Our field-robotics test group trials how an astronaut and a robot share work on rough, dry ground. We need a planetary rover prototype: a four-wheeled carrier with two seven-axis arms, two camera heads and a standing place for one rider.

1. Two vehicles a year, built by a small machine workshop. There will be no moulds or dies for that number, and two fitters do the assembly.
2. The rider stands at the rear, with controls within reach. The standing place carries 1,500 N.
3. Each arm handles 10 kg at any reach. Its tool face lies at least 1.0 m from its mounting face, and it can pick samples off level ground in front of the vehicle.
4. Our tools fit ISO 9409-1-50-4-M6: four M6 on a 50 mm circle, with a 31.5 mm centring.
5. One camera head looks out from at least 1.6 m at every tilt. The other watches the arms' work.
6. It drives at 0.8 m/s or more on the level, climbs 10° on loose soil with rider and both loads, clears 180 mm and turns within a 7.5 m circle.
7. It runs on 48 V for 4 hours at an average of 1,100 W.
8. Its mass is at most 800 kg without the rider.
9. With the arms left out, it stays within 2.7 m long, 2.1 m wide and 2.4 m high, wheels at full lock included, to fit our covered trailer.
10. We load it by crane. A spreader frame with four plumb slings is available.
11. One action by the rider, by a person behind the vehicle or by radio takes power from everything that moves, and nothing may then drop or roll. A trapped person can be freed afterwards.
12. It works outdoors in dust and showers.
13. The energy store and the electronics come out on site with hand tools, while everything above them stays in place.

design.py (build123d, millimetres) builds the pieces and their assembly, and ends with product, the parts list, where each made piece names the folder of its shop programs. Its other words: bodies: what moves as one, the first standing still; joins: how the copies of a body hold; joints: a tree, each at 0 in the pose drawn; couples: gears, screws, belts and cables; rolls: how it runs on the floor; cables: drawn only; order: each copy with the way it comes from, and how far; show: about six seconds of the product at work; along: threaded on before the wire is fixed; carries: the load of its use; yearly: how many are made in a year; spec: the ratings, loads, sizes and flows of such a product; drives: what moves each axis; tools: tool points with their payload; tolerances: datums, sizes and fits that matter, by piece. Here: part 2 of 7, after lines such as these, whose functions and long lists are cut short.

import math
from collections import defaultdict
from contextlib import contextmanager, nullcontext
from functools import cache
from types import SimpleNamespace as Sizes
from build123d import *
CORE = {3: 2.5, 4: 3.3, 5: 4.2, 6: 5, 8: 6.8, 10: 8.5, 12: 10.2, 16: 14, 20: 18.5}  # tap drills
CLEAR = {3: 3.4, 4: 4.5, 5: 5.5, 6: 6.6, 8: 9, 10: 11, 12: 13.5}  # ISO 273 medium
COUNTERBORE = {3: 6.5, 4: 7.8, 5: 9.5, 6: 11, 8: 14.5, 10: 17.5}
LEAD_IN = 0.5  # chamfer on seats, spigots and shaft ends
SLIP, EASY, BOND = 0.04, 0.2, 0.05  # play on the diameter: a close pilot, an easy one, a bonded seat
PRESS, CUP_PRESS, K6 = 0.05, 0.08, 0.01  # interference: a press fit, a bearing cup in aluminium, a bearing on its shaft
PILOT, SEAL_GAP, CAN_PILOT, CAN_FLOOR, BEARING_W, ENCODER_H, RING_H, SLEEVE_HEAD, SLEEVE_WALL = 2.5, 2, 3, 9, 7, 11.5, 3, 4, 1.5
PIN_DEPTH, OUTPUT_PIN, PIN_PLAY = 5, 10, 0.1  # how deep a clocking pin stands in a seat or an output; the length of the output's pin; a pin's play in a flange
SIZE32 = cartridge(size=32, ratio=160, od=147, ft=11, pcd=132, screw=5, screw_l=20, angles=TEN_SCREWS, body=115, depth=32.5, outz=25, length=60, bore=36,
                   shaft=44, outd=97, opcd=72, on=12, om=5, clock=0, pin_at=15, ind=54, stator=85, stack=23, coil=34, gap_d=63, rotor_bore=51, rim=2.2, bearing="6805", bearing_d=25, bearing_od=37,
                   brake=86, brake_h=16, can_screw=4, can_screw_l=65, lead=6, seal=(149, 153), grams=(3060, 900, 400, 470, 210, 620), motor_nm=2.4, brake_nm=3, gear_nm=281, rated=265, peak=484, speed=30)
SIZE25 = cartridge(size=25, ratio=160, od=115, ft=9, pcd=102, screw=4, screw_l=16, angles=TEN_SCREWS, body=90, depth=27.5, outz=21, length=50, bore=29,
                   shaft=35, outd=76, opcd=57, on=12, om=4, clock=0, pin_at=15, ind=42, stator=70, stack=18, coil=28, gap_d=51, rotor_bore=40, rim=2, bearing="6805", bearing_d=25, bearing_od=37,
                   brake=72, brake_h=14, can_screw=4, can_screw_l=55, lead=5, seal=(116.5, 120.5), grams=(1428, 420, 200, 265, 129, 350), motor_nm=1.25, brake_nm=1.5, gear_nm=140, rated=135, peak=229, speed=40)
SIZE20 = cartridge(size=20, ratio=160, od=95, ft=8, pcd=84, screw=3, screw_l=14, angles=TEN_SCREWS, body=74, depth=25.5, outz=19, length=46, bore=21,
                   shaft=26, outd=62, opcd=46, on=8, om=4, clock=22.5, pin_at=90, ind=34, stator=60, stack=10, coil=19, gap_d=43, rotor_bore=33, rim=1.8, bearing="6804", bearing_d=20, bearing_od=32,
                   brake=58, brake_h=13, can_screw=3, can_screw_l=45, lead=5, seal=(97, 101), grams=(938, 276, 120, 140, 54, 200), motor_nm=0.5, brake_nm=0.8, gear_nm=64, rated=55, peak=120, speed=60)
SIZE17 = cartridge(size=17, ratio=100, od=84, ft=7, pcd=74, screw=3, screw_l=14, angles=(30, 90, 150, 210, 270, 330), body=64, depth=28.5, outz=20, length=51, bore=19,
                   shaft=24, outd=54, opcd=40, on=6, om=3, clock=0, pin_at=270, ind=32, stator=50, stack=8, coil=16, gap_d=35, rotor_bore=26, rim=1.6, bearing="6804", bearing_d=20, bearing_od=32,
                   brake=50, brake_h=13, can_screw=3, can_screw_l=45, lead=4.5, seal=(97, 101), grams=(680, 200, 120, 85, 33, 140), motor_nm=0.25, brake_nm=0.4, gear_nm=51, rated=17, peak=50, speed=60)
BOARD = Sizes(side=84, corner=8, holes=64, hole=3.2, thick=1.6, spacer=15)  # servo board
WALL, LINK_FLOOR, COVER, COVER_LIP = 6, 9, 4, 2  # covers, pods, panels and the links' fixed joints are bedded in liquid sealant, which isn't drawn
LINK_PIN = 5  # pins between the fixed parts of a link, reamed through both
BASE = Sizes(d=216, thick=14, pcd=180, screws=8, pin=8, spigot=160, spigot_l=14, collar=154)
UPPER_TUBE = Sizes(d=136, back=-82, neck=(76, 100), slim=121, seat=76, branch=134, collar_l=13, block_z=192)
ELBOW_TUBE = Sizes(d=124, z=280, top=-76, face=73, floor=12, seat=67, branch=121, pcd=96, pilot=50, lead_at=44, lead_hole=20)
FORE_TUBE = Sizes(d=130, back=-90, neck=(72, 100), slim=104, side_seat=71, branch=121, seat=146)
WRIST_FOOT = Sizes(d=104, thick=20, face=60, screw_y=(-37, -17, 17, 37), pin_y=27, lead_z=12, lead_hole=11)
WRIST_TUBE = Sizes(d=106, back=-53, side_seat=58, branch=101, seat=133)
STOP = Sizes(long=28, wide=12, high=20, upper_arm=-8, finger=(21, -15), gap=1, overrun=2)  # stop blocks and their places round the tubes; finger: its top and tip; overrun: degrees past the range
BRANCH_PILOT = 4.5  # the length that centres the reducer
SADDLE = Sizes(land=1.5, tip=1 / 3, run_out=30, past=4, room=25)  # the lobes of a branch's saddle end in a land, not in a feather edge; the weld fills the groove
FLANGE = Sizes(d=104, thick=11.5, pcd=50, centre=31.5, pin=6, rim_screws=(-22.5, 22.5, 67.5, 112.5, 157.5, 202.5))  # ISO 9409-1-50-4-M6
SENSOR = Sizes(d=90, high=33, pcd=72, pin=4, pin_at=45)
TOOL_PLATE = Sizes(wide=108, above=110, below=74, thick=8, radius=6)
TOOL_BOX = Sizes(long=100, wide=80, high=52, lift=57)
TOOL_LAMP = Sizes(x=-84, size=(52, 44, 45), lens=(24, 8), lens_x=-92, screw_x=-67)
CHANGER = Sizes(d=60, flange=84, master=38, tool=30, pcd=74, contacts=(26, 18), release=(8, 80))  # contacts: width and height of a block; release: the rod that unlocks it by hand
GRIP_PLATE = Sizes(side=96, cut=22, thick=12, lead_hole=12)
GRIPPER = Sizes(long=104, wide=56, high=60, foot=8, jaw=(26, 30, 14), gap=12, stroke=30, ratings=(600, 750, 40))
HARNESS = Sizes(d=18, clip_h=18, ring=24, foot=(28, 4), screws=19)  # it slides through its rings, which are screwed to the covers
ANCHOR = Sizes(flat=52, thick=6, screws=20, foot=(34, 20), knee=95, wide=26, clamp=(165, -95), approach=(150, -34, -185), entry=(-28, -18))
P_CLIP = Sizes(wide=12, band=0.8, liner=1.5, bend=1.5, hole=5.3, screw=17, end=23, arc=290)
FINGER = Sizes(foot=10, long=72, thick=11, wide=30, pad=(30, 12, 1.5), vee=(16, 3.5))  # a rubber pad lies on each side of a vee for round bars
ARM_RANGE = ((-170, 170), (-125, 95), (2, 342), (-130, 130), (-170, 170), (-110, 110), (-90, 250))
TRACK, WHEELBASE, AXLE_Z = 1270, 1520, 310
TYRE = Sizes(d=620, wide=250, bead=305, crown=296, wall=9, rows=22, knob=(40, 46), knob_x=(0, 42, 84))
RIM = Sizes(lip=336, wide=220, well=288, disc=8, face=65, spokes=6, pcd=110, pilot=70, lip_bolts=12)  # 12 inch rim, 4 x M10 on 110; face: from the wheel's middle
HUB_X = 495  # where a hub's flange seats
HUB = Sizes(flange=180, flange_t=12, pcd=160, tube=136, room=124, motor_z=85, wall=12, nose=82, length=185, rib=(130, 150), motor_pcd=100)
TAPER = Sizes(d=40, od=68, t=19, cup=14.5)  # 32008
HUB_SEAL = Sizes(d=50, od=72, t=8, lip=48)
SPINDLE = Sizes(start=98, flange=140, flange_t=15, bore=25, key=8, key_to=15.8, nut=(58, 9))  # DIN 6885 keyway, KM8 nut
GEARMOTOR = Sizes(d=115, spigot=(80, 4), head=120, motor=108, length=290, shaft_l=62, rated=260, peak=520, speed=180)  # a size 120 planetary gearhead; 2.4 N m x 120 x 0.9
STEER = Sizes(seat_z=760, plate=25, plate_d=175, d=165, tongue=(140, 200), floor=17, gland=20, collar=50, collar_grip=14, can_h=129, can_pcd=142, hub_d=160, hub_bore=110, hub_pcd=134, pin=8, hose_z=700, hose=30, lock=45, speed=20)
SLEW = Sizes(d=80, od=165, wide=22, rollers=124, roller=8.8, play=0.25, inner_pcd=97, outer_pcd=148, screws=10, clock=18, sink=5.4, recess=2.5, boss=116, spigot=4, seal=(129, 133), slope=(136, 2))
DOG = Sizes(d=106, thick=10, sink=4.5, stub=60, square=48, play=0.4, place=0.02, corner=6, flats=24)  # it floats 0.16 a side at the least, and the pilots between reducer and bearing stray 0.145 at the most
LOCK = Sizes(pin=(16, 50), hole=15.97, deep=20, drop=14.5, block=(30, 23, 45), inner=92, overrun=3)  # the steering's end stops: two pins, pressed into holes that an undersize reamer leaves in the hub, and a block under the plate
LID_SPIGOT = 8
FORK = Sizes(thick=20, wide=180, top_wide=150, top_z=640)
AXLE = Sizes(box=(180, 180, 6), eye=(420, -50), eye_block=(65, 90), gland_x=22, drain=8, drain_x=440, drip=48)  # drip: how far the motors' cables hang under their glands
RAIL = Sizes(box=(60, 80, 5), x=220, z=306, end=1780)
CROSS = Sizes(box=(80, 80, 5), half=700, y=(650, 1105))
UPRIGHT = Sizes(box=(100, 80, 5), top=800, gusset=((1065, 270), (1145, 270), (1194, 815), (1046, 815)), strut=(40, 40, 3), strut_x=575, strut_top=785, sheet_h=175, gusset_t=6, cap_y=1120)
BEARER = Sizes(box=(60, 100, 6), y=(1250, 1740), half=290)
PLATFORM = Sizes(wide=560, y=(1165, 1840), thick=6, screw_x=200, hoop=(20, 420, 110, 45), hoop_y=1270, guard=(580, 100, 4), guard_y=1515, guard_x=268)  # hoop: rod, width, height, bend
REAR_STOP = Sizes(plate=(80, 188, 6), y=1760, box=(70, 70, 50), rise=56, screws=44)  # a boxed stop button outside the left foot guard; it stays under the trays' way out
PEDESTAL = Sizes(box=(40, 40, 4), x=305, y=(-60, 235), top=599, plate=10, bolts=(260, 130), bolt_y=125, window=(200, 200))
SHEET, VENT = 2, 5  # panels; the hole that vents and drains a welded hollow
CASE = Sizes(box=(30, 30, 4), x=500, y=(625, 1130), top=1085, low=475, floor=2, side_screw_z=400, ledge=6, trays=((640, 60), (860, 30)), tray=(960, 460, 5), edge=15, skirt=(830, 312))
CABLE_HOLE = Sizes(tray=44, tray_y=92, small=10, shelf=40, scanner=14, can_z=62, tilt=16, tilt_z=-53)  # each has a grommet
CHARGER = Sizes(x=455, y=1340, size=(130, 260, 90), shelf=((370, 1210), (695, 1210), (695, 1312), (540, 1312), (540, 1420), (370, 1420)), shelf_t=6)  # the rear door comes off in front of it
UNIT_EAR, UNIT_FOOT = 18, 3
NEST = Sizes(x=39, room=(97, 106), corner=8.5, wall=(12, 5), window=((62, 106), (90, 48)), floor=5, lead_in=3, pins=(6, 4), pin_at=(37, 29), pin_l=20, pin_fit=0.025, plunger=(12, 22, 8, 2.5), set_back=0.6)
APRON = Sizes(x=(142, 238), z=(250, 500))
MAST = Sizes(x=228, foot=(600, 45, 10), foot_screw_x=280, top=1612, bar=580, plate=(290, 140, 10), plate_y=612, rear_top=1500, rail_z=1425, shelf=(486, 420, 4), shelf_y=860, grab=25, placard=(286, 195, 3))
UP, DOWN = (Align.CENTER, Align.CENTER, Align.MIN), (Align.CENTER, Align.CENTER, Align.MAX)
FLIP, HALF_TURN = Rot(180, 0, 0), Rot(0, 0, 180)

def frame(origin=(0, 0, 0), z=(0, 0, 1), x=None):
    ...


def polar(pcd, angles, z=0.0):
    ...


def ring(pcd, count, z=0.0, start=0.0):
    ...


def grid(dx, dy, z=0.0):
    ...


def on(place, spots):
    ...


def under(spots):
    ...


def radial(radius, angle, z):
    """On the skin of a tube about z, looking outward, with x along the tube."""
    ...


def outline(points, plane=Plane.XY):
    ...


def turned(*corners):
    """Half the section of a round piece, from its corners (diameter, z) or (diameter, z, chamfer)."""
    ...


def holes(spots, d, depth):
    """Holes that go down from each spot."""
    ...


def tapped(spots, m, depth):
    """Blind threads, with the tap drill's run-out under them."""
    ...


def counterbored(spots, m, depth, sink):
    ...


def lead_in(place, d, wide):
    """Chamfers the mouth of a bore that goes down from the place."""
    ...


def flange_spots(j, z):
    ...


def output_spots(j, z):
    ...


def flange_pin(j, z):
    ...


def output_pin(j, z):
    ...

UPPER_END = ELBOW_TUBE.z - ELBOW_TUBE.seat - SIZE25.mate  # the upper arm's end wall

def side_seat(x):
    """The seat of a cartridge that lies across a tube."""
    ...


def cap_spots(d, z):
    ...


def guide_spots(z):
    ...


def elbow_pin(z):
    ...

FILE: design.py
def saddle_land(d, seat, tube_d):
    """What is cut off a saddle's two lobes so that they end in a land, seen across the tube with x along the branch: a round tip and two straight flanks."""
    def rim(along, radius):
        return Vector(math.sqrt((tube_d / 2) ** 2 - radius ** 2 + along ** 2) - seat, along)

    tip, knee = rim(0, d / 2 - SADDLE.land), rim(SADDLE.tip * d / 2, d / 2 - SADDLE.land)
    out = rim(d / 2 * math.cos(math.radians(SADDLE.run_out)), d / 2)
    end = out + (out - knee).normalized() * SADDLE.past
    half = [(knee.X, knee.Y), (end.X, end.Y), (end.X, end.Y + SADDLE.room), (tip.X - SADDLE.room, end.Y + SADDLE.room)]
    with BuildSketch() as section:
        with BuildLine():
            ThreePointArc(half[0], tip, (knee.X, -knee.Y))
            Polyline(*half, *((x, -y) for x, y in half[::-1]))
        make_face()
    return section.sketch


def make_branch(j, d, seat, tube_d, collar=None):
    """The branch of a tee: the seat of a cartridge on top, a saddle for the tube below. The seat is finished after welding."""
    top = [(d, -UPPER_TUBE.collar_l), (collar, -UPPER_TUBE.collar_l, 1), (collar, j.skirt), (j.od + 1, j.skirt), (j.od + 1, 0)] if collar else [(d, 0)]
    with BuildPart() as branch:
        revolve(turned((j.body + 2, -seat), (d, -seat), *top, (j.body + SLIP, 0, LEAD_IN), (j.body + SLIP, -BRANCH_PILOT), (j.body + 2, -BRANCH_PILOT)), Axis.Z)
        with Locations((0, 0, -seat)):
            Cylinder(tube_d / 2, 2 * d, rotation=(0, 90, 0), mode=Mode.SUBTRACT)
        extrude(frame((0, 0, 0), (0, 1, 0), (0, 0, 1)) * saddle_land(d, seat, tube_d), d, both=True, mode=Mode.SUBTRACT)
        tapped(flange_spots(j, 0), j.screw, j.screw_l - j.ft + 1.2)
        holes(flange_pin(j, 0), j.pin, PIN_DEPTH + 2)
    return branch.part


def make_upper_tube():
    tube, j, end = UPPER_TUBE, SIZE25, UPPER_END
    with BuildPart() as link:
        revolve(turned((tube.d - 2 * WALL, tube.back, LEAD_IN), (tube.d, tube.back), (tube.d, tube.neck[0]), (tube.slim, tube.neck[1]), (tube.slim, end + j.skirt), (j.od + 1, end + j.skirt), (j.od + 1, end),
                       (j.outd + SLIP, end, LEAD_IN), (j.outd + SLIP, end - PILOT), (j.passage, end - PILOT), (j.passage, end - LINK_FLOOR), (tube.slim - 2 * WALL, end - LINK_FLOOR), (tube.slim - 2 * WALL, tube.neck[1]),
                       (tube.d - 2 * WALL, tube.neck[0])), Axis.Z)
        holes([side_seat(tube.d / 2)], SIZE32.body + 1, tube.d / 2)
        holes(output_spots(j, end), CLEAR[j.om], LINK_FLOOR)
        holes(on(Pos(0, 0, end) * FLIP, output_pin(j, LINK_FLOOR)), j.om, LINK_FLOOR)
        tapped(under(cap_spots(tube.d, tube.back)), 3, 7)
    return link.part


def make_elbow_tube():
    tube = ELBOW_TUBE
    with BuildPart() as link:
        revolve(turned((tube.d - 2 * WALL, tube.top, LEAD_IN), (tube.d, tube.top), (tube.d, tube.face, LEAD_IN), (tube.pilot - EASY, tube.face), (tube.pilot - EASY, tube.face + 2, LEAD_IN), (tube.lead_hole, tube.face + 2),
                       (tube.lead_hole, tube.face - tube.floor), (tube.d - 2 * WALL, tube.face - tube.floor)), Axis.Z)
        holes([side_seat(tube.d / 2)], SIZE25.body + 1, tube.d / 2)
        holes(ring(tube.pcd, 6, tube.face, 30), 6, tube.floor)
        holes(on(HALF_TURN, elbow_pin(tube.face)), LINK_PIN, tube.floor)
        holes([Pos(-tube.lead_at, 0, tube.face)], tube.lead_hole + 1, tube.floor)
        tapped(under(cap_spots(tube.d, tube.top)), 3, 7)
    return link.part


def make_fore_tube():
    tube, j = FORE_TUBE, SIZE20
    with BuildPart() as link:
        revolve(turned((tube.d - 2 * WALL, tube.back, LEAD_IN), (tube.d, tube.back), (tube.d, tube.neck[0]), (tube.slim, tube.neck[1]), (tube.slim, tube.seat + j.skirt), (j.od + 1, tube.seat + j.skirt), (j.od + 1, tube.seat),
                       (j.body + SLIP, tube.seat, LEAD_IN), (j.body + SLIP, tube.seat - 14), (tube.slim - 2 * WALL, tube.seat - 14), (tube.slim - 2 * WALL, tube.neck[1] - 2), (tube.d - 2 * WALL, tube.neck[0] - 2)), Axis.Z)
        holes([side_seat(tube.d / 2)], SIZE25.body + 1, tube.d / 2)
        tapped(flange_spots(j, tube.seat), j.screw, 8)
        holes(on(HALF_TURN, flange_pin(j, tube.seat)), j.pin, PIN_DEPTH + 2)
        tapped(under(cap_spots(tube.d, tube.back)), 3, 7)
    return link.part


def foot_spots():
    return [frame((WRIST_FOOT.face, y, WRIST_FOOT.thick / 2), (1, 0, 0)) for y in WRIST_FOOT.screw_y]


def foot_pins():
    return [frame((WRIST_FOOT.face, k * WRIST_FOOT.pin_y, WRIST_FOOT.thick / 2), (1, 0, 0)) for k in (-1, 1)]


def make_wrist_foot(chamfer=LEAD_IN):
    foot, j = WRIST_FOOT, SIZE20
    with BuildPart() as link:
        with BuildSketch():
            Circle(foot.d / 2)
            Rectangle(foot.face, foot.d, align=(Align.MIN, Align.CENTER))
        extrude(amount=foot.thick)
        holes([FLIP], j.outd + SLIP, PILOT)
        lead_in(FLIP, j.outd + SLIP, chamfer)
        holes([FLIP], j.passage, foot.thick - 2)
        holes(output_pin(j, foot.thick), j.om, foot.thick)
        counterbored(output_spots(j, foot.thick), j.om, foot.thick, 4.5)
        holes([frame((foot.face, 0, foot.lead_z), (1, 0, 0))], foot.lead_hole, foot.face - 10)
        tapped(foot_spots(), 6, 13)
        holes(foot_pins(), LINK_PIN, 12)
    return link.part


def make_wrist_tube():
    tube, j = WRIST_TUBE, SIZE17
    with BuildPart() as link:
        revolve(turned((tube.d - 2 * WALL, tube.back, LEAD_IN), (tube.d, tube.back), (tube.d, tube.seat + j.skirt), (j.od + 1, tube.seat + j.skirt), (j.od + 1, tube.seat), (j.body + SLIP, tube.seat, LEAD_IN),
                       (j.body + SLIP, tube.seat - 14), (tube.d - 2 * WALL, tube.seat - 14)), Axis.Z)
        holes([side_seat(tube.d / 2)], SIZE20.body + 1, tube.d / 2)
        tapped(flange_spots(j, tube.seat), j.screw, 9)
        holes(on(HALF_TURN, flange_pin(j, tube.seat)), j.pin, PIN_DEPTH + 2)
        tapped(under(cap_spots(tube.d, tube.back)), 3, 7)
    return link.part


def make_stop_block():
    with BuildPart() as block:
        Box(STOP.long, STOP.wide, STOP.high, align=UP)
    return block.part


def make_stop_finger():
    """Stands on the tip of the shoulder's oval case and reaches over the seam, between the two blocks on the upper arm. x points outward."""
    top, tip = STOP.finger
    return make_plate(((0, top), (0, STOP.gap), (STOP.gap, STOP.gap), (STOP.gap, tip), (STOP.high, tip), (STOP.high, top)), STOP.high)


def pitch_stop_angles():
    """Where the blocks stand round the upper arm's collar: the finger's inner edge meets a block's side."""
    inner, half = BASE.collar / 2 + STOP.gap, STOP.high / 2
    lag = STOP.overrun + math.degrees(math.atan(half / inner) + math.asin(STOP.long / 2 / math.hypot(inner, half)))
    return [-ARM_RANGE[1][0] + lag, -ARM_RANGE[1][1] - lag]


def make_harness_clip():
    """A guide ring on a foot for two screws; the harness slides through it along x."""
    side, thick = HARNESS.foot
    with BuildPart() as clip:
        Box(side, side, thick, align=UP)
        with Locations((0, 0, HARNESS.clip_h)):
            Cylinder(HARNESS.ring / 2 + 3, 8, rotation=(0, 90, 0))
            Cylinder(HARNESS.ring / 2, 8, rotation=(0, 90, 0), mode=Mode.SUBTRACT)
        holes(guide_spots(thick), CLEAR[4], thick)
    return clip.part


P_CLIP_AXIS = HARNESS.d / 2 + P_CLIP.liner + P_CLIP.band  # over its seat


def make_p_clip_band():
    """Drawn closed: the harness runs along y, and the screw stands toward +x."""
    radius, bend, upper = P_CLIP_AXIS - P_CLIP.band / 2, P_CLIP.bend + P_CLIP.band / 2, 1.5 * P_CLIP.band
    fall = math.degrees(math.asin((P_CLIP_AXIS - upper - bend) / (radius + bend)))
    neck = (radius + bend) * math.cos(math.radians(fall))
    with BuildPart() as band:
        with BuildLine(Plane.XZ) as path:
            CenterArc((0, P_CLIP_AXIS), radius, -90, -270 - fall)
            CenterArc((neck, upper + bend), bend, 180 - fall, 90 + fall)
        with BuildSketch(Plane.YZ.offset(neck)):
            with Locations((0, upper)):
                Rectangle(P_CLIP.wide, P_CLIP.band)
        sweep(path=path.line)
        for start, layers in ((0, 1), (neck, 2)):  # the two legs
            with Locations((start, 0)):
                Box(P_CLIP.end - start, P_CLIP.wide, layers * P_CLIP.band, align=(Align.MIN, Align.CENTER, Align.MIN))
        holes([Pos(P_CLIP.screw, 0, 2 * P_CLIP.band)], P_CLIP.hole, 2 * P_CLIP.band)
    return band.part


def make_p_clip_liner():
    with BuildPart() as liner:
        with BuildSketch(Plane.YZ):
            with Locations((0, P_CLIP.band + P_CLIP.liner / 2)):
                Rectangle(P_CLIP.wide + 2, P_CLIP.liner)
        revolve(axis=Axis((0, 0, P_CLIP_AXIS), (0, 1, 0)), revolution_arc=P_CLIP.arc)
    return liner.part


# ================================================================ tool
FLANGE_MIDDLE = -SENSOR.high - FLANGE.thick / 2  # from the tool plate's underside


def anchor_spots(out):
    """On the flange's flat, or so far out from it."""
    return [front_view(-ANCHOR.flat - out, k * ANCHOR.screws / 2, FLANGE.thick / 2) for k in (-1, 1)]


def flange_rim_spots():
    """Spare threads for cable ties, closed by their screws."""
    return [radial(FLANGE.d / 2 + 3, angle, FLANGE.thick / 2) for angle in FLANGE.rim_screws]


def make_harness_anchor():
    """Its x and y are the tool plate's x and z. It passes beside the amplifier without touching it."""
    (long, high), (x, z), low = ANCHOR.foot, ANCHOR.clamp, FLANGE_MIDDLE - FLANGE.thick / 2
    left, right, top, end = x - ANCHOR.wide / 2, x + P_CLIP.end + 3, low + high, z - P_CLIP.wide
    corners = ((-long / 2, low), (0.7 * long, low), (0.7 * long + 15, top - ANCHOR.wide), (ANCHOR.knee, top - ANCHOR.wide), (left, end + 15), (left, end), (right, end), (right, z + P_CLIP.wide), (ANCHOR.knee + 15, top), (-long / 2, top))
    return make_plate(corners, ANCHOR.thick, [([Pos(k * ANCHOR.screws / 2, FLANGE_MIDDLE) for k in (-1, 1)], CLEAR[4]), ([Pos(x + P_CLIP.screw, z)], 5)], 3)


def make_tool_flange():
    j = SIZE17
    with BuildPart() as flange:
        revolve(turned((j.outd + SLIP, 0, LEAD_IN), (FLANGE.d + 6, 0, LEAD_IN), (FLANGE.d + 6, FLANGE.thick, 1), (FLANGE.centre, FLANGE.thick, LEAD_IN), (FLANGE.centre, PILOT), (j.outd + SLIP, PILOT)), Axis.Z)
        counterbored(output_spots(j, FLANGE.thick), j.om, FLANGE.thick, 3.5)
        holes(output_pin(j, FLANGE.thick), j.om, FLANGE.thick)
        holes(ring(FLANGE.pcd, 4, FLANGE.thick, 45), 6, FLANGE.thick)
        holes(polar(FLANGE.pcd, [90], FLANGE.thick), FLANGE.pin, 7)
        split(bisect_by=Plane.XZ.offset(ANCHOR.flat), keep=Keep.BOTTOM)
        tapped(anchor_spots(0), 4, 12)
        tapped(flange_rim_spots(), 3, 10)
    return flange.part


def sensor_pins(z):
    """They pass through the tool plate, from sensor to changer."""
    return ring(SENSOR.pcd, 2, z, SENSOR.pin_at)


def hole_and_slot(z, depth):
    """For those two pins: the slot points at the hole."""
    hole, slot = sensor_pins(z)
    holes([hole], SENSOR.pin + SLIP, depth)
    with BuildSketch(Plane(slot)) as sketch:
        SlotCenterToCenter(1, SENSOR.pin + SLIP, rotation=SENSOR.pin_at)
    extrude(sketch.sketch, -depth, mode=Mode.SUBTRACT)


def make_force_sensor():
    with BuildPart() as sensor:
        revolve(turned((0, -3), (FLANGE.centre - SLIP, -3, LEAD_IN), (FLANGE.centre - SLIP, 0), (SENSOR.d, 0, 1), (SENSOR.d, SENSOR.high, 1), (0, SENSOR.high)), Axis.Z)
        counterbored(ring(FLANGE.pcd, 4, SENSOR.high, 45), 6, SENSOR.high, 21.5)
        holes(under(polar(FLANGE.pcd, [90])), FLANGE.pin + SLIP, 7)
        holes(ring(SENSOR.pcd, 4, SENSOR.high), 5, 12)
        hole_and_slot(SENSOR.high, 7)
    return sensor.part


def tool_box_spots(z):
    return [Pos(TOOL_BOX.lift + TOOL_BOX.high / 2, y, z) for y in (-25, 25)]


def tool_lamp_spots(z):
    return [Pos(TOOL_LAMP.screw_x, y, z) for y in (-11, 11)]


def make_tool_plate():
    plate = TOOL_PLATE
    with BuildPart() as piece:
        with BuildSketch():
            RectangleRounded(plate.wide, plate.wide, plate.radius)
            with Locations((plate.above / 2, 0)):
                RectangleRounded(plate.above, TOOL_BOX.wide, plate.radius)
            with Locations((-plate.below / 2, 0)):
                RectangleRounded(plate.below, 44, plate.radius)
        extrude(amount=plate.thick)
        holes(ring(SENSOR.pcd, 4, plate.thick) + tool_box_spots(plate.thick) + tool_lamp_spots(plate.thick), CLEAR[5], plate.thick)
        holes(sensor_pins(plate.thick), SENSOR.pin, plate.thick)
    return piece.part


def wrist_camera_spots(lift):
    return [frame((TOOL_BOX.lift + TOOL_BOX.high + lift, y, -TOOL_BOX.long / 2), (1, 0, 0)) for y in (-24, 24)]


def make_tool_box():
    """The force sensor's amplifier; it hangs back from the tool plate."""
    with BuildPart() as box:
        with Locations((TOOL_BOX.lift + TOOL_BOX.high / 2, 0, 0)):
            Box(TOOL_BOX.high, TOOL_BOX.wide, TOOL_BOX.long, align=DOWN)
        chamfer(box.edges(), 2)
        with BuildSketch(Plane.YZ.offset(TOOL_BOX.lift + TOOL_BOX.high - 8)):  # the seam of its lid
            with Locations((0, -TOOL_BOX.long / 2)):
                Rectangle(TOOL_BOX.wide, TOOL_BOX.long)
                Rectangle(TOOL_BOX.wide - 2, TOOL_BOX.long - 2, mode=Mode.SUBTRACT)
        extrude(amount=1, mode=Mode.SUBTRACT)
        holes([frame((TOOL_BOX.lift + 7, s * TOOL_BOX.wide / 2, k * 36 - TOOL_BOX.long / 2), (0, s, 0)) for s in (-1, 1) for k in (-1, 0, 1)], 5, 1)  # its own sunk screws
        holes(tool_box_spots(0), 5, 12)
        holes(wrist_camera_spots(0), 4, 10)
    return box.part


def make_wrist_camera():
    top = TOOL_BOX.lift + TOOL_BOX.high
    with BuildPart() as camera:
        with Locations((top + 32, 0, -TOOL_BOX.long - 20)):
            Cone(9, 17, 35, align=UP)
        with Locations((top + 32, 0, -TOOL_BOX.long + 15)):
            Cylinder(17, 70, align=UP)
        with Locations((top + 2, 0, -TOOL_BOX.long / 2)):
            Box(4, 60, 24)
        with Locations((top + 12, 0, -TOOL_BOX.long / 2)):
            Box(20, 16, 24)
        holes([Pos(top + 32, 0, -15)], 24, 4)
        holes(wrist_camera_spots(4), CLEAR[4], 4)
    return camera.part


def make_tool_lamp():
    """Its lens looks past the tool plate, along the tool."""
    with BuildPart() as lamp:
        with Locations((TOOL_LAMP.x, 0, 0)):
            Box(*TOOL_LAMP.size, align=DOWN)
        fillet(lamp.edges(), 5)
        holes(tool_lamp_spots(0), 5, 12)
    return lamp.part


def make_tool_lamp_lens():
    d, high = TOOL_LAMP.lens
    with BuildPart() as lens:
        revolve(turned((0, 0), (d, 0), (d, high, 2), (0, high)), Axis.Z)
    return lens.part


def make_changer_master():
    with BuildPart() as master:
        revolve(turned((0, 0), (CHANGER.flange, 0), (CHANGER.flange, 6), (CHANGER.d, 6), (CHANGER.d, CHANGER.master, 1), (30, CHANGER.master), (30, CHANGER.master + 14, 2), (0, CHANGER.master + 14)), Axis.Z)
        with Locations((0, 0, CHANGER.master)):  # the contact blocks
            Box(CHANGER.contacts[0], CHANGER.flange, CHANGER.contacts[1], align=DOWN, rotation=(0, 0, 45))
        with Locations(Rot(0, 0, 200) * side_seat(0) * Pos(CHANGER.master - 9, 0)):
            Cylinder(CHANGER.release[0] / 2, CHANGER.release[1], align=UP)
        holes(ring(SENSOR.pcd, 4, 6), CLEAR[5], 6)
        hole_and_slot(6, 6)
    return master.part


def make_changer_tool():
    """Its contact blocks lead to a socket in the middle of its flange."""
    with BuildPart() as half:
        revolve(turned((0, 0), (CHANGER.d, 0, 1), (CHANGER.d, CHANGER.tool - 12), (CHANGER.flange, CHANGER.tool - 12), (CHANGER.flange, CHANGER.tool), (0, CHANGER.tool)), Axis.Z)
        Box(CHANGER.contacts[0], CHANGER.flange, CHANGER.contacts[1], align=UP, rotation=(0, 0, 45))
        holes([FLIP], 30.1, 15)
        lead_in(FLIP, 30.1, 1)
        holes(grip_spots(CHANGER.tool), 5, 12)
    return half.part


def grip_spots(z):
    return polar(CHANGER.pcd, (-20, 20, 160, 200), z)


def nest_pins(z):
    """The holster's two unequal pins, from the middle of its nest."""
    return [(d, Pos(k * NEST.pin_at[0], k * NEST.pin_at[1], z)) for d, k in zip(NEST.pins, (1, -1))]


def make_grip_plate():
    with BuildPart() as plate:
        with BuildSketch():
            Rectangle(GRIP_PLATE.side, GRIP_PLATE.side)
            chamfer(vertices(), GRIP_PLATE.cut)
        extrude(amount=GRIP_PLATE.thick)
        holes(grip_spots(GRIP_PLATE.thick), CLEAR[5], GRIP_PLATE.thick)
        holes([Pos(0, 0, GRIP_PLATE.thick)], GRIP_PLATE.lead_hole, GRIP_PLATE.thick)
        for d, spot in nest_pins(0):  # it is parked with the gripper's face down, so its holes mirror the nest's pins
            holes([FLIP * HALF_TURN * spot], d + EASY, GRIP_PLATE.thick)
    return plate.part


def make_gripper_body():
    g = GRIPPER
    with BuildPart() as body:
        Box(g.wide, g.long, g.high, align=UP)
        chamfer(body.edges().filter_by(Axis.Z), 4)
        Box(CHANGER.flange, 44, g.foot, align=UP)
        with Locations((0, 0, g.high - 14)):  # the jaws' T slot
            Box(g.jaw[1] + 8.2, g.long, 8, align=UP, mode=Mode.SUBTRACT)
            Box(g.jaw[1] + 0.2, g.long, 14, align=UP, mode=Mode.SUBTRACT)
        holes(grip_spots(g.foot), CLEAR[5], g.foot)
        with Locations(frame((g.wide / 2, 0, g.high / 2), (1, 0, 0))):  # the knob that uncouples the jaws
            Cylinder(6, 8, align=UP)
    return body.part


def finger_spots(z):
    return [Pos(x, GRIPPER.gap / 2 + GRIPPER.jaw[0] - 7, z) for x in (-8, 8)]


def make_gripper_jaw():
    g, (long, wide, high) = GRIPPER, GRIPPER.jaw
    with BuildPart() as jaw:
        with Locations((0, g.gap / 2 + long / 2, g.high - 13.9)):
            Box(wide, long, 13.9 + high, align=UP)
        with Locations((wide / 4 + 2.25, (long - g.stroke) / 2, g.high - 13.9)):  # its rack, beside the other jaw's
            Box(wide / 2 + 3.5, g.stroke + long + g.gap, 7.8, align=UP)
        with Locations((-wide / 4 - 2.25, 0, g.high - 13.9)):
            Box(wide / 2 + 3.5, g.long, 8.3, align=UP, mode=Mode.SUBTRACT)
        holes(finger_spots(g.high + high), 4, 10)
    return jaw.part


def make_finger():
    y0, y1, back = GRIPPER.gap / 2 + FINGER.pad[2], GRIPPER.gap / 2 + GRIPPER.jaw[0], GRIPPER.gap / 2 + FINGER.thick
    (wide, deep), vee = FINGER.vee, FINGER.long - FINGER.pad[1] - FINGER.vee[0] / 2
    with BuildPart() as finger:
        with BuildSketch(Plane.YZ):
            Polygon((y0, 0), (y1, 0), (y1, FINGER.foot), (back, FINGER.foot), (back, FINGER.long - 12), (y0 + 4, FINGER.long), (y0, FINGER.long),
                    (y0, vee + wide / 2), (y0 + deep, vee), (y0, vee - wide / 2), align=None)
            fillet(vertices().sort_by_distance((y0 + deep, vee))[0], 4.5)
            fillet(vertices().sort_by_distance((back, FINGER.foot))[0], 4.3)
        extrude(amount=FINGER.wide / 2, both=True)
        holes(finger_spots(FINGER.foot), CLEAR[4], FINGER.foot)
    return finger.part


# ================================================================ stock shapes
def side_view(x, y=0.0, z=0.0):
    """A plane across x: its x runs to the rear, its y up."""
    return frame((x, y, z), (1, 0, 0), (0, 1, 0))


def front_view(y, x=0.0, z=0.0):
    """A plane across y that looks forward: its x runs to the left, its y up."""
    return frame((x, y, z), (0, -1, 0), (1, 0, 0))


def rear_view(y, x=0.0, z=0.0):
    return frame((x, y, z), (0, 1, 0), (-1, 0, 0))


def outward(s, x, y=0.0, z=0.0):
    """A plane across x that looks outward on side s (1 left, -1 right), with its y up."""
    return frame((s * x, y, z), (s, 0, 0), (0, s, 0))


def both(x, thick, y=0.0, z=0.0):
    """The places of a flat piece that stands on both sides, with its inner face at x."""
    return [side_view(x, y, z), side_view(-x - thick, y, z)]


def local(place, spots):
    return on(place.inverse(), spots)


def spots_at(points, z):
    return [Pos(x, y, z) for x, y in points]


def make_box_tube(box, length, drilled=()):
    """Along z, centred. drilled: (spots, diameter, depth)."""
    wide, high, wall = box
    with BuildPart() as tube:
        with BuildSketch():
            Rectangle(wide, high)
            Rectangle(wide - 2 * wall, high - 2 * wall, mode=Mode.SUBTRACT)
        extrude(amount=length / 2, both=True)
        for spots, d, depth in drilled:
            holes(spots, d, depth)
    return tube.part


def make_vented_tube(box, length, at=0.0):
    return make_box_tube(box, length, [([front_view(-box[1] / 2, 0, at)], VENT, box[2])])


def slot_section(slot):
    half, points = slot.side / 2, []
    edge = ((half, -half), (half, -slot.mouth / 2), (half - slot.lip, -slot.mouth / 2), (half - slot.lip, -slot.room / 2), (half - slot.deep + 3, -slot.room / 2), (half - slot.deep, 3 - slot.room / 2))
    for turn in range(4):
        for x, y in edge + tuple((x, -y) for x, y in edge[:0:-1]):
            points.append([(x, y), (-y, x), (-x, -y), (y, -x)][turn])
    return points


def make_profile(slot, length, ends=True, drilled=()):
    """A slotted profile along z, centred. ends: its core is tapped M8 at both ends."""
    with BuildPart() as bar:
        extrude(outline(slot_section(slot)), length / 2, both=True)
        Hole(CORE[8] / 2)
        if ends:
            holes([Pos(0, 0, length / 2), Pos(0, 0, -length / 2) * FLIP], 8, 26)
        for spots, d, depth in drilled:
            holes(spots, d, depth)
    return bar.part


def make_plate(shape, thick, drilled=(), radius=0.0):
    """A flat piece on z = 0. shape: a sketch, its corners, or (length, width). drilled: (spots, diameter)."""
    with BuildPart() as plate:
        with BuildSketch() as face:
            if isinstance(shape, Sketch):
                add(shape)
            elif isinstance(shape[0], tuple):
                add(outline(shape))
            else:
                Rectangle(*shape)
            if radius:
                fillet(face.vertices(), radius)
            for spots, d in drilled:
                with Locations(*[(spot.position.X, spot.position.Y) for spot in spots]):
                    Circle(d / 2, mode=Mode.SUBTRACT)
        extrude(amount=thick)
    return plate.part


def span(a, b):
    return abs(b - a)


def middle(a, b):
    return (a + b) / 2


# ================================================================ wheels, hubs and steering
WHEEL_Z = TRACK / 2 - HUB_X  # the wheel's middle, from the hub's seat
RIM_Z = WHEEL_Z + RIM.face


def make_tyre():
    t, half = TYRE, TYRE.wide / 2
    with BuildPart() as tyre:
        with BuildSketch(Plane.XZ):
            for inset, mode in ((0, Mode.ADD), (t.wall, Mode.SUBTRACT)):
                bead, top, side, seat = t.bead / 2, t.crown - inset, half - inset, RIM.wide / 2 - 6 - inset
                with BuildLine():
                    Line((bead, -seat), (RIM.lip / 2 + 1, -seat))
                    ThreePointArc((RIM.lip / 2 + 1, -seat), (220, -side), (top - 24, 14 - side))
                    Polyline((top - 24, 14 - side), (top - 8, -64), (top, -20), (top, 20), (top - 8, 64), (top - 24, side - 14))
                    ThreePointArc((top - 24, side - 14), (220, side), (RIM.lip / 2 + 1, seat))
                    Polyline((RIM.lip / 2 + 1, seat), (bead, seat), (bead, -seat))
                make_face(mode=mode)
        revolve(axis=Axis.Z)
        with BuildPart(mode=Mode.PRIVATE) as knob:  # an H-shaped tread block
            Box(*t.knob, 20, align=DOWN)
            with Locations((0, t.knob[1] / 2, 0), (0, -t.knob[1] / 2, 0)):
                Box(t.knob[0] / 4, t.knob[1] / 2, 21, align=DOWN, mode=Mode.SUBTRACT)
        camber = 270  # radius of the tread across the tyre
        rows = [(2 * k + (n + 1) % 2, s * x) for k in range(t.rows) for n, x in enumerate(t.knob_x) for s in ((1, -1) if x else (1,))]
        with Locations(*[Rot(0, 0, 180 * k / t.rows) * Pos(t.d / 2 - camber, 0, 0) * Rot(0, -math.degrees(1.12 * x / camber), 0) * frame((camber, 0, 0), (1, 0, 0), (0, 1, 0)) for k, x in rows]):
            add(knob.part)
    return tyre.part


def make_rim():
    r, half, bead = RIM, RIM.wide / 2, TYRE.bead
    with BuildPart() as rim:
        revolve(turned((bead - 8, -half), (r.lip, -half), (r.lip, 6 - half), (bead, 6 - half), (bead, half - 6), (r.lip, half - 6), (r.lip, half, 2), (bead - 4, half, 2), (r.well - 6, r.face + r.disc), (r.well - 6, r.face),
                       (bead - 8, r.face - 12)), Axis.Z)
        with BuildSketch(Plane.XY.offset(r.face)):
            Circle(r.pcd / 2 + 16)
            with PolarLocations(r.pcd / 2, r.spokes, start_angle=15):  # forked spokes
                for fork in (-13, 13):
                    Rectangle(r.well / 2 - r.pcd / 2 + 1, 11, rotation=fork, align=(Align.MIN, Align.CENTER))
            Circle(r.pilot / 2 + 0.1, mode=Mode.SUBTRACT)
        extrude(amount=r.disc + 6)
        revolve(turned((r.pilot + 0.2, r.face + r.disc), (r.pilot + 8, r.face + r.disc), (r.pilot + 4, half - 6, 5), (0, half - 2), (0, half - 6), (r.pilot - 4, half - 12)), Axis.Z)
        holes(ring(r.pcd, 4, r.face + r.disc + 6), CLEAR[10], r.disc + 6)
        holes(ring(r.lip - 16, r.lip_bolts, half), 7, 2.5)
    return rim.part


def make_hub_housing():
    h, (rib0, rib1), seat, (spigot, deep) = HUB, HUB.rib, TAPER.od - CUP_PRESS, GEARMOTOR.spigot
    with BuildPart() as housing:
        revolve(turned((h.room, -4), (h.tube - EASY, -4, LEAD_IN), (h.tube - EASY, 0), (h.flange, 0), (h.flange, h.flange_t, 1), (h.tube, h.flange_t), (h.tube, h.motor_z + h.wall, 1), (h.nose, h.motor_z + h.wall), (h.nose, h.length, 1),
                       (HUB_SEAL.od, h.length, 1), (HUB_SEAL.od, h.length - 10), (seat, h.length - 10, LEAD_IN), (seat, rib1), (TAPER.od - 6, rib1), (TAPER.od - 6, rib0), (seat, rib0), (seat, rib0 - TAPER.t + 1),
                       (TAPER.od + 1, rib0 - TAPER.t), (TAPER.od + 1, h.motor_z + deep + 0.5), (spigot, h.motor_z + deep + 0.5), (spigot, h.motor_z, LEAD_IN), (h.room, h.motor_z)), Axis.Z)
        holes(ring(h.pcd, 4, h.flange_t, 45), CLEAR[10], h.flange_t)
        holes(ring(h.motor_pcd, 4, h.motor_z + h.wall, 45), CLEAR[10], h.wall)
    return housing.part


NUT_Z = HUB.rib[0] - TAPER.t  # the lock nut's face

def make_spindle():
    s, shoulder, back = SPINDLE, HUB.rib[1] + TAPER.t, RIM_Z - SPINDLE.flange_t
    with BuildPart() as spindle:
        revolve(turned((s.bore, s.start, LEAD_IN), (TAPER.d, s.start, 1), (TAPER.d, NUT_Z - 1), (TAPER.d - 2.4, NUT_Z - 1), (TAPER.d - 2.4, NUT_Z + 3), (TAPER.d + K6, NUT_Z + 3), (TAPER.d + K6, shoulder), (HUB_SEAL.d, shoulder, 1),
                       (HUB_SEAL.d, back), (s.flange, back), (s.flange, RIM_Z, 1), (RIM.pilot, RIM_Z), (RIM.pilot, RIM_Z + 7, 1), (s.bore, RIM_Z + 7)), Axis.Z)
        Box(s.key_to, s.key, 2 * RIM_Z, align=(Align.MIN, Align.CENTER, Align.MIN), mode=Mode.SUBTRACT)
        holes(ring(RIM.pcd, 4, RIM_Z), 10, s.flange_t)
        holes(ring(HUB.motor_pcd, 4, RIM_Z, 45), COUNTERBORE[10], s.flange_t)  # the gearmotor's screws go in through these
    return spindle.part


def make_hub_seal():
    d, od, t, lip = HUB_SEAL.d, HUB_SEAL.od, HUB_SEAL.t, HUB_SEAL.lip
    with BuildPart() as seal:
        revolve(turned((d + 4, 0), (od, 0, 0.5), (od, t), (lip, t), (lip, t - 1), (d + 3, t - 2), (d + 3, t / 2), (lip, 2)), Axis.Z)
    return seal.part


def make_taper_cup():
    with BuildPart() as cup:
        revolve(turned((56.5, 0), (TAPER.od, 0, 1), (TAPER.od, TAPER.cup), (63.6, TAPER.cup)), Axis.Z)
    return cup.part


def make_taper_cone():
    """The inner ring with its row of rollers."""
    with BuildPart() as cone:
        revolve(turned((TAPER.d, 0), (47, 0), (47, 2), (57.4, 2), (64, 15.5), (52, 16.5), (52, TAPER.t), (TAPER.d, TAPER.t, 1)), Axis.Z)
    return cone.part


def make_lock_nut():
    d, thick = SPINDLE.nut
    with BuildPart() as nut:
        revolve(turned((TAPER.d, 0), (d, 0), (d, thick, 4), (TAPER.d, thick)), Axis.Z)
        with PolarLocations(d / 2, 4):
            Box(5, 6, 2 * thick, mode=Mode.SUBTRACT)
    return nut.part


def make_gearmotor_case():
    g, (spigot, deep) = GEARMOTOR, GEARMOTOR.spigot
    with BuildPart() as case:
        revolve(turned((SPINDLE.bore + 0.2, -40), (SPINDLE.bore + 0.2, deep), (spigot - SLIP, deep, LEAD_IN), (spigot - SLIP, 0), (g.d, 0, 1), (g.d, -g.head, 1), (g.motor, -g.head), (g.motor, 60 - g.length), (g.motor - 10, 60 - g.length),
                       (g.motor - 10, -g.length, 4), (0, -g.length), (0, -40)), Axis.Z)
        holes(ring(HUB.motor_pcd, 4, 0, 45), 10, 16)
    return case.part


def make_gearmotor_shaft():
    with BuildPart() as shaft:
        revolve(turned((0, -39.8), (SPINDLE.bore - SLIP, -39.8), (SPINDLE.bore - SLIP, GEARMOTOR.shaft_l, 1), (0, GEARMOTOR.shaft_l)), Axis.Z)
        with Locations((0, 0, 16)):  # its key
            Box(SPINDLE.key_to - 0.3, SPINDLE.key - SLIP, 42, align=(Align.MIN, Align.CENTER, Align.MIN))
    return shaft.part


def hub_seat_holes():
    return ((ring(HUB.pcd, 4, 0, 45), 10), ([Pos()], HUB.tube))


def make_axle_end():
    return make_plate(AXLE.box[:2], FORK.thick, hub_seat_holes())


def make_fork_leg():
    half, top = FORK.wide / 2, FORK.top_z - AXLE_Z
    return make_plate(((-half, -half), (half, -half), (half, half), (FORK.top_wide / 2, top), (-FORK.top_wide / 2, top), (-half, half)), FORK.thick, hub_seat_holes())


def make_fork_head():
    with BuildSketch() as shape:
        Circle(STEER.hub_d / 2)
        Rectangle(WHEEL_Z + FORK.thick, FORK.top_wide, align=(Align.MAX, Align.CENTER))
    return make_plate(shape.sketch, FORK.thick, ((ring(STEER.hub_pcd, 6, 0, 30), CLEAR[10]), (ring(STEER.hub_pcd, 2), STEER.pin), ([Pos()], VENT)))


STEER_Z = STEER.seat_z + STEER.plate + SIZE32.ft  # the reducer's flange lies on the plate, with its output down
SLEW_Z = STEER.seat_z + SLEW.recess - SLEW.wide  # the bearing's underside
STEER_HUB_H = SLEW_Z - FORK.top_z - FORK.thick
CAN_Z = STEER.seat_z + STEER.plate + STEER.collar


def slew_spots(pcd, z):
    """The screws go in from below."""
    return under(ring(pcd, SLEW.screws, z, SLEW.clock))


def tooling_spots(z):
    """In the steering plate's tongue, beside the arm: they hold it on the mill."""
    return on(Pos(0, -0.72 * STEER.tongue[1]), grid(STEER.tongue[0] - 20, 0.4 * STEER.tongue[1], z))


def make_steering_plate(chamfer=LEAD_IN):
    """The seats of reducer and bearing are bored together, and the threads cut, once arm and lock block are welded on."""
    j = SIZE32
    with BuildPart() as plate:
        with BuildSketch():
            Circle(STEER.plate_d / 2)
            Rectangle(*STEER.tongue, align=(Align.CENTER, Align.MAX))
        extrude(amount=STEER.plate)
        Hole((j.body + SLIP) / 2)
        holes([FLIP], SLEW.od + SLIP, SLEW.recess)
        holes([FLIP], SLEW.rollers + 4, SLEW.recess + 1)
        lead_in(FLIP, SLEW.od + SLIP, chamfer)
        lead_in(Pos(0, 0, STEER.plate), j.body + SLIP, chamfer)
        holes(tooling_spots(STEER.plate), CLEAR[6], STEER.plate)
        tapped(slew_spots(SLEW.outer_pcd, SLEW.recess), 5, 10)
        tapped(flange_spots(j, STEER.plate), j.screw, 11.5)
        holes(under(on(Pos(0, 0, STEER.plate) * FLIP, flange_pin(j, 0))), j.pin, PIN_DEPTH + 2)
    return plate.part


def make_slew_outer():
    """It lies with its counterbores up; the vee is the rollers' track."""
    bore, vee, mid, edge = SLEW.rollers + 2 * SLEW.play, 0.707 * SLEW.roller, SLEW.wide / 2, 0.05 * SLEW.wide
    with BuildPart() as outer:
        revolve(turned((bore, 0), (SLEW.od, 0, edge), (SLEW.od, SLEW.wide, edge), (bore, SLEW.wide), (bore, mid + vee), (bore + 2 * vee, mid), (bore, mid - vee)), Axis.Z)
        counterbored(ring(SLEW.outer_pcd, SLEW.screws, SLEW.wide), 5, SLEW.wide, SLEW.sink)
    return outer.part


def make_slew_inner():
    skin, vee, mid, edge = SLEW.rollers - 2 * SLEW.play, 0.707 * SLEW.roller, SLEW.wide / 2, 0.05 * SLEW.wide
    with BuildPart() as inner:
        revolve(turned((SLEW.d, 0, edge), (skin, 0), (skin, mid - vee), (SLEW.rollers, mid - vee), (SLEW.rollers + 2 * vee, mid), (SLEW.rollers, mid + vee), (skin, mid + vee), (skin, SLEW.wide),
                       (SLEW.d, SLEW.wide, edge)), Axis.Z)
        holes(ring(SLEW.inner_pcd, SLEW.screws, SLEW.wide), 5, SLEW.wide)
    return inner.part


DOG_LONG = STEER_Z - SIZE32.mate - SLEW_Z + STEER.floor


def make_steering_dog():
    """On the reducer's output; its square drives the hub."""
    j = SIZE32
    with BuildPart() as dog:
        revolve(turned((j.outd + SLIP, 0, LEAD_IN), (DOG.d, 0, LEAD_IN), (DOG.d, DOG.thick, LEAD_IN), (DOG.stub, DOG.thick), (DOG.stub, DOG_LONG, 1), (20, DOG_LONG), (20, PILOT + SLEEVE_HEAD + 0.5),
                       (j.passage, PILOT + SLEEVE_HEAD + 0.5), (j.passage, PILOT), (j.outd + SLIP, PILOT)), Axis.Z)
        with BuildSketch(Plane.XY.offset(DOG_LONG)):
            Circle(DOG.stub)
            Rectangle(DOG.square, DOG.square, mode=Mode.SUBTRACT)
        extrude(amount=-DOG.flats, mode=Mode.SUBTRACT)
        counterbored(output_spots(j, DOG.thick), j.om, DOG.thick, DOG.sink)
        holes(output_pin(j, DOG.thick), j.om, DOG.thick)
    return dog.part


def lock_pin_spots():
    """On the hub's skin: each pin meets an inner edge of the block just past full lock."""
    half = LOCK.block[0] / 2
    aside = STEER.lock + LOCK.overrun + math.degrees(math.atan(half / LOCK.inner) + math.asin(LOCK.pin[0] / 2 / math.hypot(half, LOCK.inner)))
    return [radial(STEER.hub_d / 2, 270 + k * aside, -LOCK.drop) for k in (-1, 1)]


def gland_spots(s):
    """The hose comes in at the rear, and the wheel motor's cable leaves inboard."""
    return [radial(STEER.hub_d / 2, angle, STEER.hose_z - SLEW_Z) for angle in (90 - 30 * s, 90 + 90 * s)]


def make_steering_hub(side):
    s, square, (land, fall) = STEER, DOG.square + DOG.play, SLEW.slope
    with BuildPart() as hub:
        revolve(turned((s.hub_bore, -STEER_HUB_H, 1), (s.hub_d, -STEER_HUB_H, 1), (s.hub_d, -SEAL_GAP - fall), (land, -SEAL_GAP), (SLEW.boss, -SEAL_GAP), (SLEW.boss, 0), (SLEW.d - SLIP, 0),
                       (SLEW.d - SLIP, SLEW.spigot, LEAD_IN), (DOG.square - 4, SLEW.spigot), (DOG.square - 4, -s.floor), (s.hub_bore, -s.floor)), Axis.Z)
        with BuildSketch(Plane.XY.offset(SLEW.spigot)):
            RectangleRounded(square, square, DOG.corner)
        extrude(amount=-SLEW.spigot - s.floor, mode=Mode.SUBTRACT)
        holes(slew_spots(SLEW.inner_pcd, -s.floor), CLEAR[5], s.floor)
        tapped(under(ring(s.hub_pcd, 6, -STEER_HUB_H, 30)), 10, 22)
        holes(under(ring(s.hub_pcd, 2, -STEER_HUB_H)), s.pin, 12)
        holes(gland_spots(side), s.gland, s.hub_d / 4)
        holes(lock_pin_spots(), LOCK.hole, LOCK.deep + 1)
    return hub.part


def make_lock_block():
    with BuildPart() as block:
        Box(*LOCK.block, align=DOWN)
    return block.part


def make_steering_collar():
    """Clamps the reducer's flange to the plate and carries the can."""
    j, s = SIZE32, STEER
    with BuildPart() as collar:
        revolve(turned((j.od + 1, 0.3, LEAD_IN), (s.d, 0.3), (s.d, s.collar, 1), (j.body + EASY, s.collar), (j.body + EASY, j.ft, LEAD_IN), (j.od + 1, j.ft)), Axis.Z)
        counterbored(flange_spots(j, s.collar), j.screw, s.collar - j.ft, s.collar - j.ft - s.collar_grip)
        tapped(ring(s.can_pcd, 4, s.collar, 45), 5, 12)
    return collar.part


def make_steering_can():
    s = STEER
    with BuildPart() as can:
        revolve(turned((SIZE32.body + 9, 0), (s.d, 0), (s.d, s.can_h), (s.d - 2 * WALL, s.can_h, LEAD_IN), (s.d - 2 * WALL, WALL), (SIZE32.body + 9, WALL)), Axis.Z)
        holes(ring(s.can_pcd, 4, WALL, 45), CLEAR[5], WALL)
        holes([radial(s.d / 2, 180, CABLE_HOLE.can_z)], CABLE_HOLE.small, 2 * WALL)
        tapped(cap_spots(s.d, s.can_h), 3, 7)
    return can.part


def make_steering_lid():
    """It carries the steering joint's servo board on its inside."""
    d = STEER.d
    with BuildPart() as lid:
        revolve(turned((0, -LID_SPIGOT), (d - 2 * WALL - 0.4, -LID_SPIGOT, LEAD_IN), (d - 2 * WALL - 0.4, 0), (d + 2 * COVER_LIP, 0), (d + 2 * COVER_LIP, COVER, 1), (0, COVER)), Axis.Z)
        holes(cap_spots(d, COVER), CLEAR[3], COVER)
        tapped(under(grid(BOARD.holes, BOARD.holes, -LID_SPIGOT)), 3, 7)
    return lid.part


# ================================================================ frame
RAIL_TOP, AXLE_TOP, AXLE_FRONT = RAIL.z + RAIL.box[1] / 2, AXLE_Z + AXLE.box[1] / 2, -AXLE.box[0] / 2
CROSS_FACES = [(y - CROSS.box[0] / 2, y + CROSS.box[0] / 2) for y in CROSS.y]
RAIL_SPANS = {"Front rail": (-AXLE_FRONT, CROSS_FACES[0][0]), "Middle rail": (CROSS_FACES[0][1], CROSS_FACES[1][0]), "Rear rail": (CROSS_FACES[1][1], RAIL.end)}
SILL_LONG = CROSS_FACES[1][0] - CROSS_FACES[0][1]
UPRIGHT_X = CROSS.half - UPRIGHT.box[0] / 2
AXLE_AT = side_view(0, 0, AXLE_Z)


def apron_spots(s):
    return [front_view(AXLE_FRONT, s * middle(*APRON.x), AXLE_Z + k * 45) for k in (-1, 1)]


def axle_gland_spots():
    return [rear_view(-AXLE_FRONT, s * AXLE.gland_x, AXLE_Z) for s in (1, -1)]


def make_axle():
    """It drains at its middle and under each motor."""
    wall, drains = AXLE.box[2], under([Pos(k * AXLE.drain_x, 0, AXLE_Z - AXLE.box[1] / 2) for k in (-1, 0, 1)])
    drilled = ((apron_spots(1) + apron_spots(-1), 5), (axle_gland_spots(), STEER.gland), (drains, AXLE.drain))
    return make_box_tube(AXLE.box, 2 * (HUB_X - FORK.thick), [(local(AXLE_AT, spots), d, wall) for spots, d in drilled])


def make_apron():
    return make_plate((span(*APRON.x), span(*APRON.z)), SHEET, [([Pos(0, AXLE_Z + k * 45 - middle(*APRON.z)) for k in (-1, 1)], CLEAR[5])], 3)


def make_eye_block():
    side, high = AXLE.eye_block
    with BuildPart() as block:
        Box(side, side, high, align=UP)
        tapped([Pos(0, 0, high)], 16, 32)
    return block.part


def make_eye_bolt(m):
    """DIN 580."""
    collar, eye, bore, shank = {12: (30, 54, 30, 20.5), 16: (35, 63, 35, 27)}[m]
    with BuildPart() as bolt:
        revolve(turned((0, -shank), (m, -shank, 1), (m, 0), (collar, 0), (collar, 0.35 * m), (0.7 * collar, 0.7 * m), (0, 0.7 * m)), Axis.Z)
        with Locations((0, 0, eye / 2 + 1)):
            Torus((eye + bore) / 4, (eye - bore) / 4, rotation=(0, 90, 0))
    return bolt.part


def make_bearer():
    return make_box_tube(BEARER.box, 2 * BEARER.half, [([frame((0, BEARER.box[1] / 2, s * PLATFORM.screw_x), (0, 1, 0)) for s in (-1, 1)], 6, BEARER.box[2])])


def platform_spots(z):
    return [Pos(s * PLATFORM.screw_x, y - middle(*PLATFORM.y), z) for s in (-1, 1) for y in BEARER.y]


def make_platform():
    return make_plate((PLATFORM.wide, span(*PLATFORM.y)), PLATFORM.thick, [(platform_spots(0), CLEAR[6])], 25)


REAR_STOP_AT = rear_view(REAR_STOP.y, PLATFORM.guard_x + PLATFORM.guard[2] + REAR_STOP.plate[0] / 2, RAIL_TOP + BEARER.box[1] + PLATFORM.thick + REAR_STOP.plate[1] / 2)


def rear_stop_spots(z):
    return [Pos(k * REAR_STOP.screws / 2, 0, z) for k in (-1, 1)]


def make_rear_stop_bracket():
    here = Pos(0, REAR_STOP.rise)
    return make_plate(REAR_STOP.plate[:2], REAR_STOP.plate[2], [(on(here, rear_stop_spots(0)), CLEAR[5]), ([here], CABLE_HOLE.small)], 4)


def make_rear_stop_box():
    """Its cable comes in at the back, through the bracket."""
    wide, high, deep = REAR_STOP.box
    with BuildPart() as box:
        Box(wide, high, deep, align=UP)
        fillet(box.edges().filter_by(Axis.Z), 6)
        holes(under(rear_stop_spots(0)), 5, 12)
        holes([FLIP], 12, 3)
    return box.part


def make_rear_stop_head():
    with BuildPart() as head:
        revolve(turned((0, 0), (22, 0), (22, 10), (40, 10), (40, 22, 3), (0, 24)), Axis.Z)
    return head.part


def make_bent_rod(d, bend, *points):
    with BuildPart() as rod:
        with BuildLine() as path:
            FilletPolyline(*points, radius=bend)
        with BuildSketch(Plane(points[0], z_dir=Vector(points[1]) - Vector(points[0]))):
            Circle(d / 2)
        sweep(path=path.wire())
    return rod.part


def make_toe_hoop():
    rod, wide, high, bend = PLATFORM.hoop
    return make_bent_rod(rod, bend, (-wide / 2, 0, 0), (-wide / 2, 0, high), (wide / 2, 0, high), (wide / 2, 0, 0))


def make_upright():
    length = UPRIGHT.top - RAIL_TOP
    return make_box_tube(UPRIGHT.box, length, [([front_view(-UPRIGHT.box[1] / 2, 0, UPRIGHT.sheet_h / 2 + k * 60 - length / 2) for k in (-1, 1)], 5, UPRIGHT.box[2])])


def make_upright_strut():
    length = UPRIGHT.strut_top - RAIL_TOP
    return make_vented_tube(UPRIGHT.strut, length, 12 - length / 2)


def make_upright_sheet():
    return make_plate((UPRIGHT.box[0], UPRIGHT.sheet_h), SHEET, [([Pos(0, k * 60) for k in (-1, 1)], CLEAR[5])], 3)


UPRIGHT_CAP = (UPRIGHT.box[0], 150)


def make_upright_cap():
    return make_plate(UPRIGHT_CAP, 6, [([Pos(0, k * 62) for k in (-1, 1)], 5)])


def make_junction_box():
    with BuildPart() as box:
        Box(UPRIGHT_CAP[0] - 10, UPRIGHT_CAP[1] - 8, UNIT_FOOT, align=UP)
        with BuildSketch(Plane.XY.offset(UNIT_FOOT)):
            Rectangle(UPRIGHT_CAP[0] - 10, 108)
        extrude(amount=62, taper=14)
        holes([Pos(0, k * 62, UNIT_FOOT) for k in (-1, 1)], CLEAR[5], UNIT_FOOT)
    return box.part


def charger_spots(z):
    return [Pos(k * (CHARGER.size[0] / 2 + UNIT_EAR / 2), -35, z) for k in (-1, 1)]


def make_charger_shelf():
    return make_plate(tuple((x - CHARGER.x, y - CHARGER.y) for x, y in CHARGER.shelf), CHARGER.shelf_t, [(charger_spots(0), 5)], 5)


def make_unit(long, wide, high, spots=None):
    """A boxed unit with two ears and cooling grooves."""
    spots = spots or unit_spots(long, UNIT_FOOT)
    with BuildPart() as unit:
        Box(long, wide, high, align=UP)
        chamfer(unit.faces().sort_by(Axis.Z)[-1].edges(), 3)
        with Locations((0, spots[0].position.Y, 0)):
            Box(long + 2 * UNIT_EAR, 30, UNIT_FOOT, align=UP)
        with Locations(*[(0, k * wide / 6, high) for k in range(-2, 3)]):
            Box(long, wide / 14, high / 8, mode=Mode.SUBTRACT)
        holes(spots, CLEAR[5], UNIT_FOOT)
    return unit.part


def unit_spots(long, z):
    return [Pos(k * (long + UNIT_EAR) / 2, 0, z) for k in (-1, 1)]


PEDESTAL_Y = middle(*PEDESTAL.y)
PEDESTAL_SIZE = (2 * PEDESTAL.x + PEDESTAL.box[0], span(*PEDESTAL.y) + PEDESTAL.box[0])
PEDESTAL_FEET = (AXLE_TOP, RAIL_TOP + PEDESTAL.box[1])
PEDESTAL_PANEL_Z = (AXLE_TOP + 30, PEDESTAL.top - 30)


def make_pedestal_post(foot):
    """Drilled on all four sides, so that it stands in any corner."""
    spots = [Rot(0, 0, a) * side_view(PEDESTAL.box[0] / 2, 0, z - middle(foot, PEDESTAL.top)) for a in (0, 90, 180, 270) for z in PEDESTAL_PANEL_Z]
    return make_box_tube(PEDESTAL.box, PEDESTAL.top - foot, [(spots, 4, PEDESTAL.box[2])])


def torso_bolt_spots(z):
    return on(Pos(0, PEDESTAL.bolt_y), grid(*PEDESTAL.bolts, z))


def make_pedestal_top():
    with BuildSketch() as shape:
        Rectangle(*PEDESTAL_SIZE)
        with Locations((0, PEDESTAL.bolt_y - PEDESTAL_Y)):
            RectangleRounded(*PEDESTAL.window, 20, mode=Mode.SUBTRACT)
    return make_plate(shape.sketch, PEDESTAL.plate, [(on(Pos(0, -PEDESTAL_Y), torso_bolt_spots(0)), 10)])


def pedestal_panel_spots(wide, z):
    return grid(wide - PEDESTAL.box[0], span(*PEDESTAL_PANEL_Z), z)


def make_pedestal_panel(wide, lead_x=None):
    leads = [([Pos(lead_x, -40)], CABLE_HOLE.scanner)] if lead_x else []
    return make_plate((wide, PEDESTAL.top - AXLE_TOP - 2), SHEET, [(pedestal_panel_spots(wide, 0), CLEAR[4]), *leads], 2)


# ================================================================ electronics case
CASE_Y, CASE_BAR = middle(*CASE.y), CASE.box[0]
CASE_REAR = CASE.y[1] + CASE_BAR / 2
CASE_IN = (2 * CASE.x - CASE_BAR, span(*CASE.y) - CASE_BAR)  # between the posts
CASE_RAIL_Z = (CASE.low, CASE.top - CASE_BAR / 2)
PANEL_INSET = 7  # of the panels' screws from a rail's middle
PANEL_H = span(*CASE_RAIL_Z)
SKIRT_Y = (CASE.skirt[0], CROSS_FACES[1][0] - 2)


def panel_spots(wide, z):
    return grid(0.8 * wide, PANEL_H - 2 * PANEL_INSET, z)


def make_case_rail(length, mast=False):
    """Each of its faces has the panels' pilot holes on both sides of the middle."""
    half, wall = CASE_BAR / 2, CASE.box[2]
    spots = [frame((s * half, k * PANEL_INSET, e * 0.4 * length), (s, 0, 0)) for s in (-1, 1) for k in (-1, 1) for e in (-1, 1)]
    top = [frame((0, half, e * MAST.foot_screw_x), (0, 1, 0)) for e in (-1, 1)]
    lid = [frame((k * PANEL_INSET, half, e * 0.3 * length), (0, 1, 0)) for k in (-1, 1) for e in (-1, 1)]
    return make_box_tube(CASE.box, length, [(spots, 4, wall), (top, CLEAR[8], CASE_BAR)] if mast else [(spots + lid, 4, wall)])


def make_case_post():
    """Drilled for a door rail's screw and for a side sheet's, so that it stands in any corner."""
    half, mid = CASE_BAR / 2, middle(RAIL_TOP, CASE.top)
    return make_box_tube(CASE.box, CASE.top - RAIL_TOP, [([front_view(-half, 0, CASE.low - PANEL_INSET - mid)], CLEAR[6], CASE_BAR), ([outward(s, half, 0, CASE.side_screw_z - mid) for s in (-1, 1)], 4, CASE.box[2])])
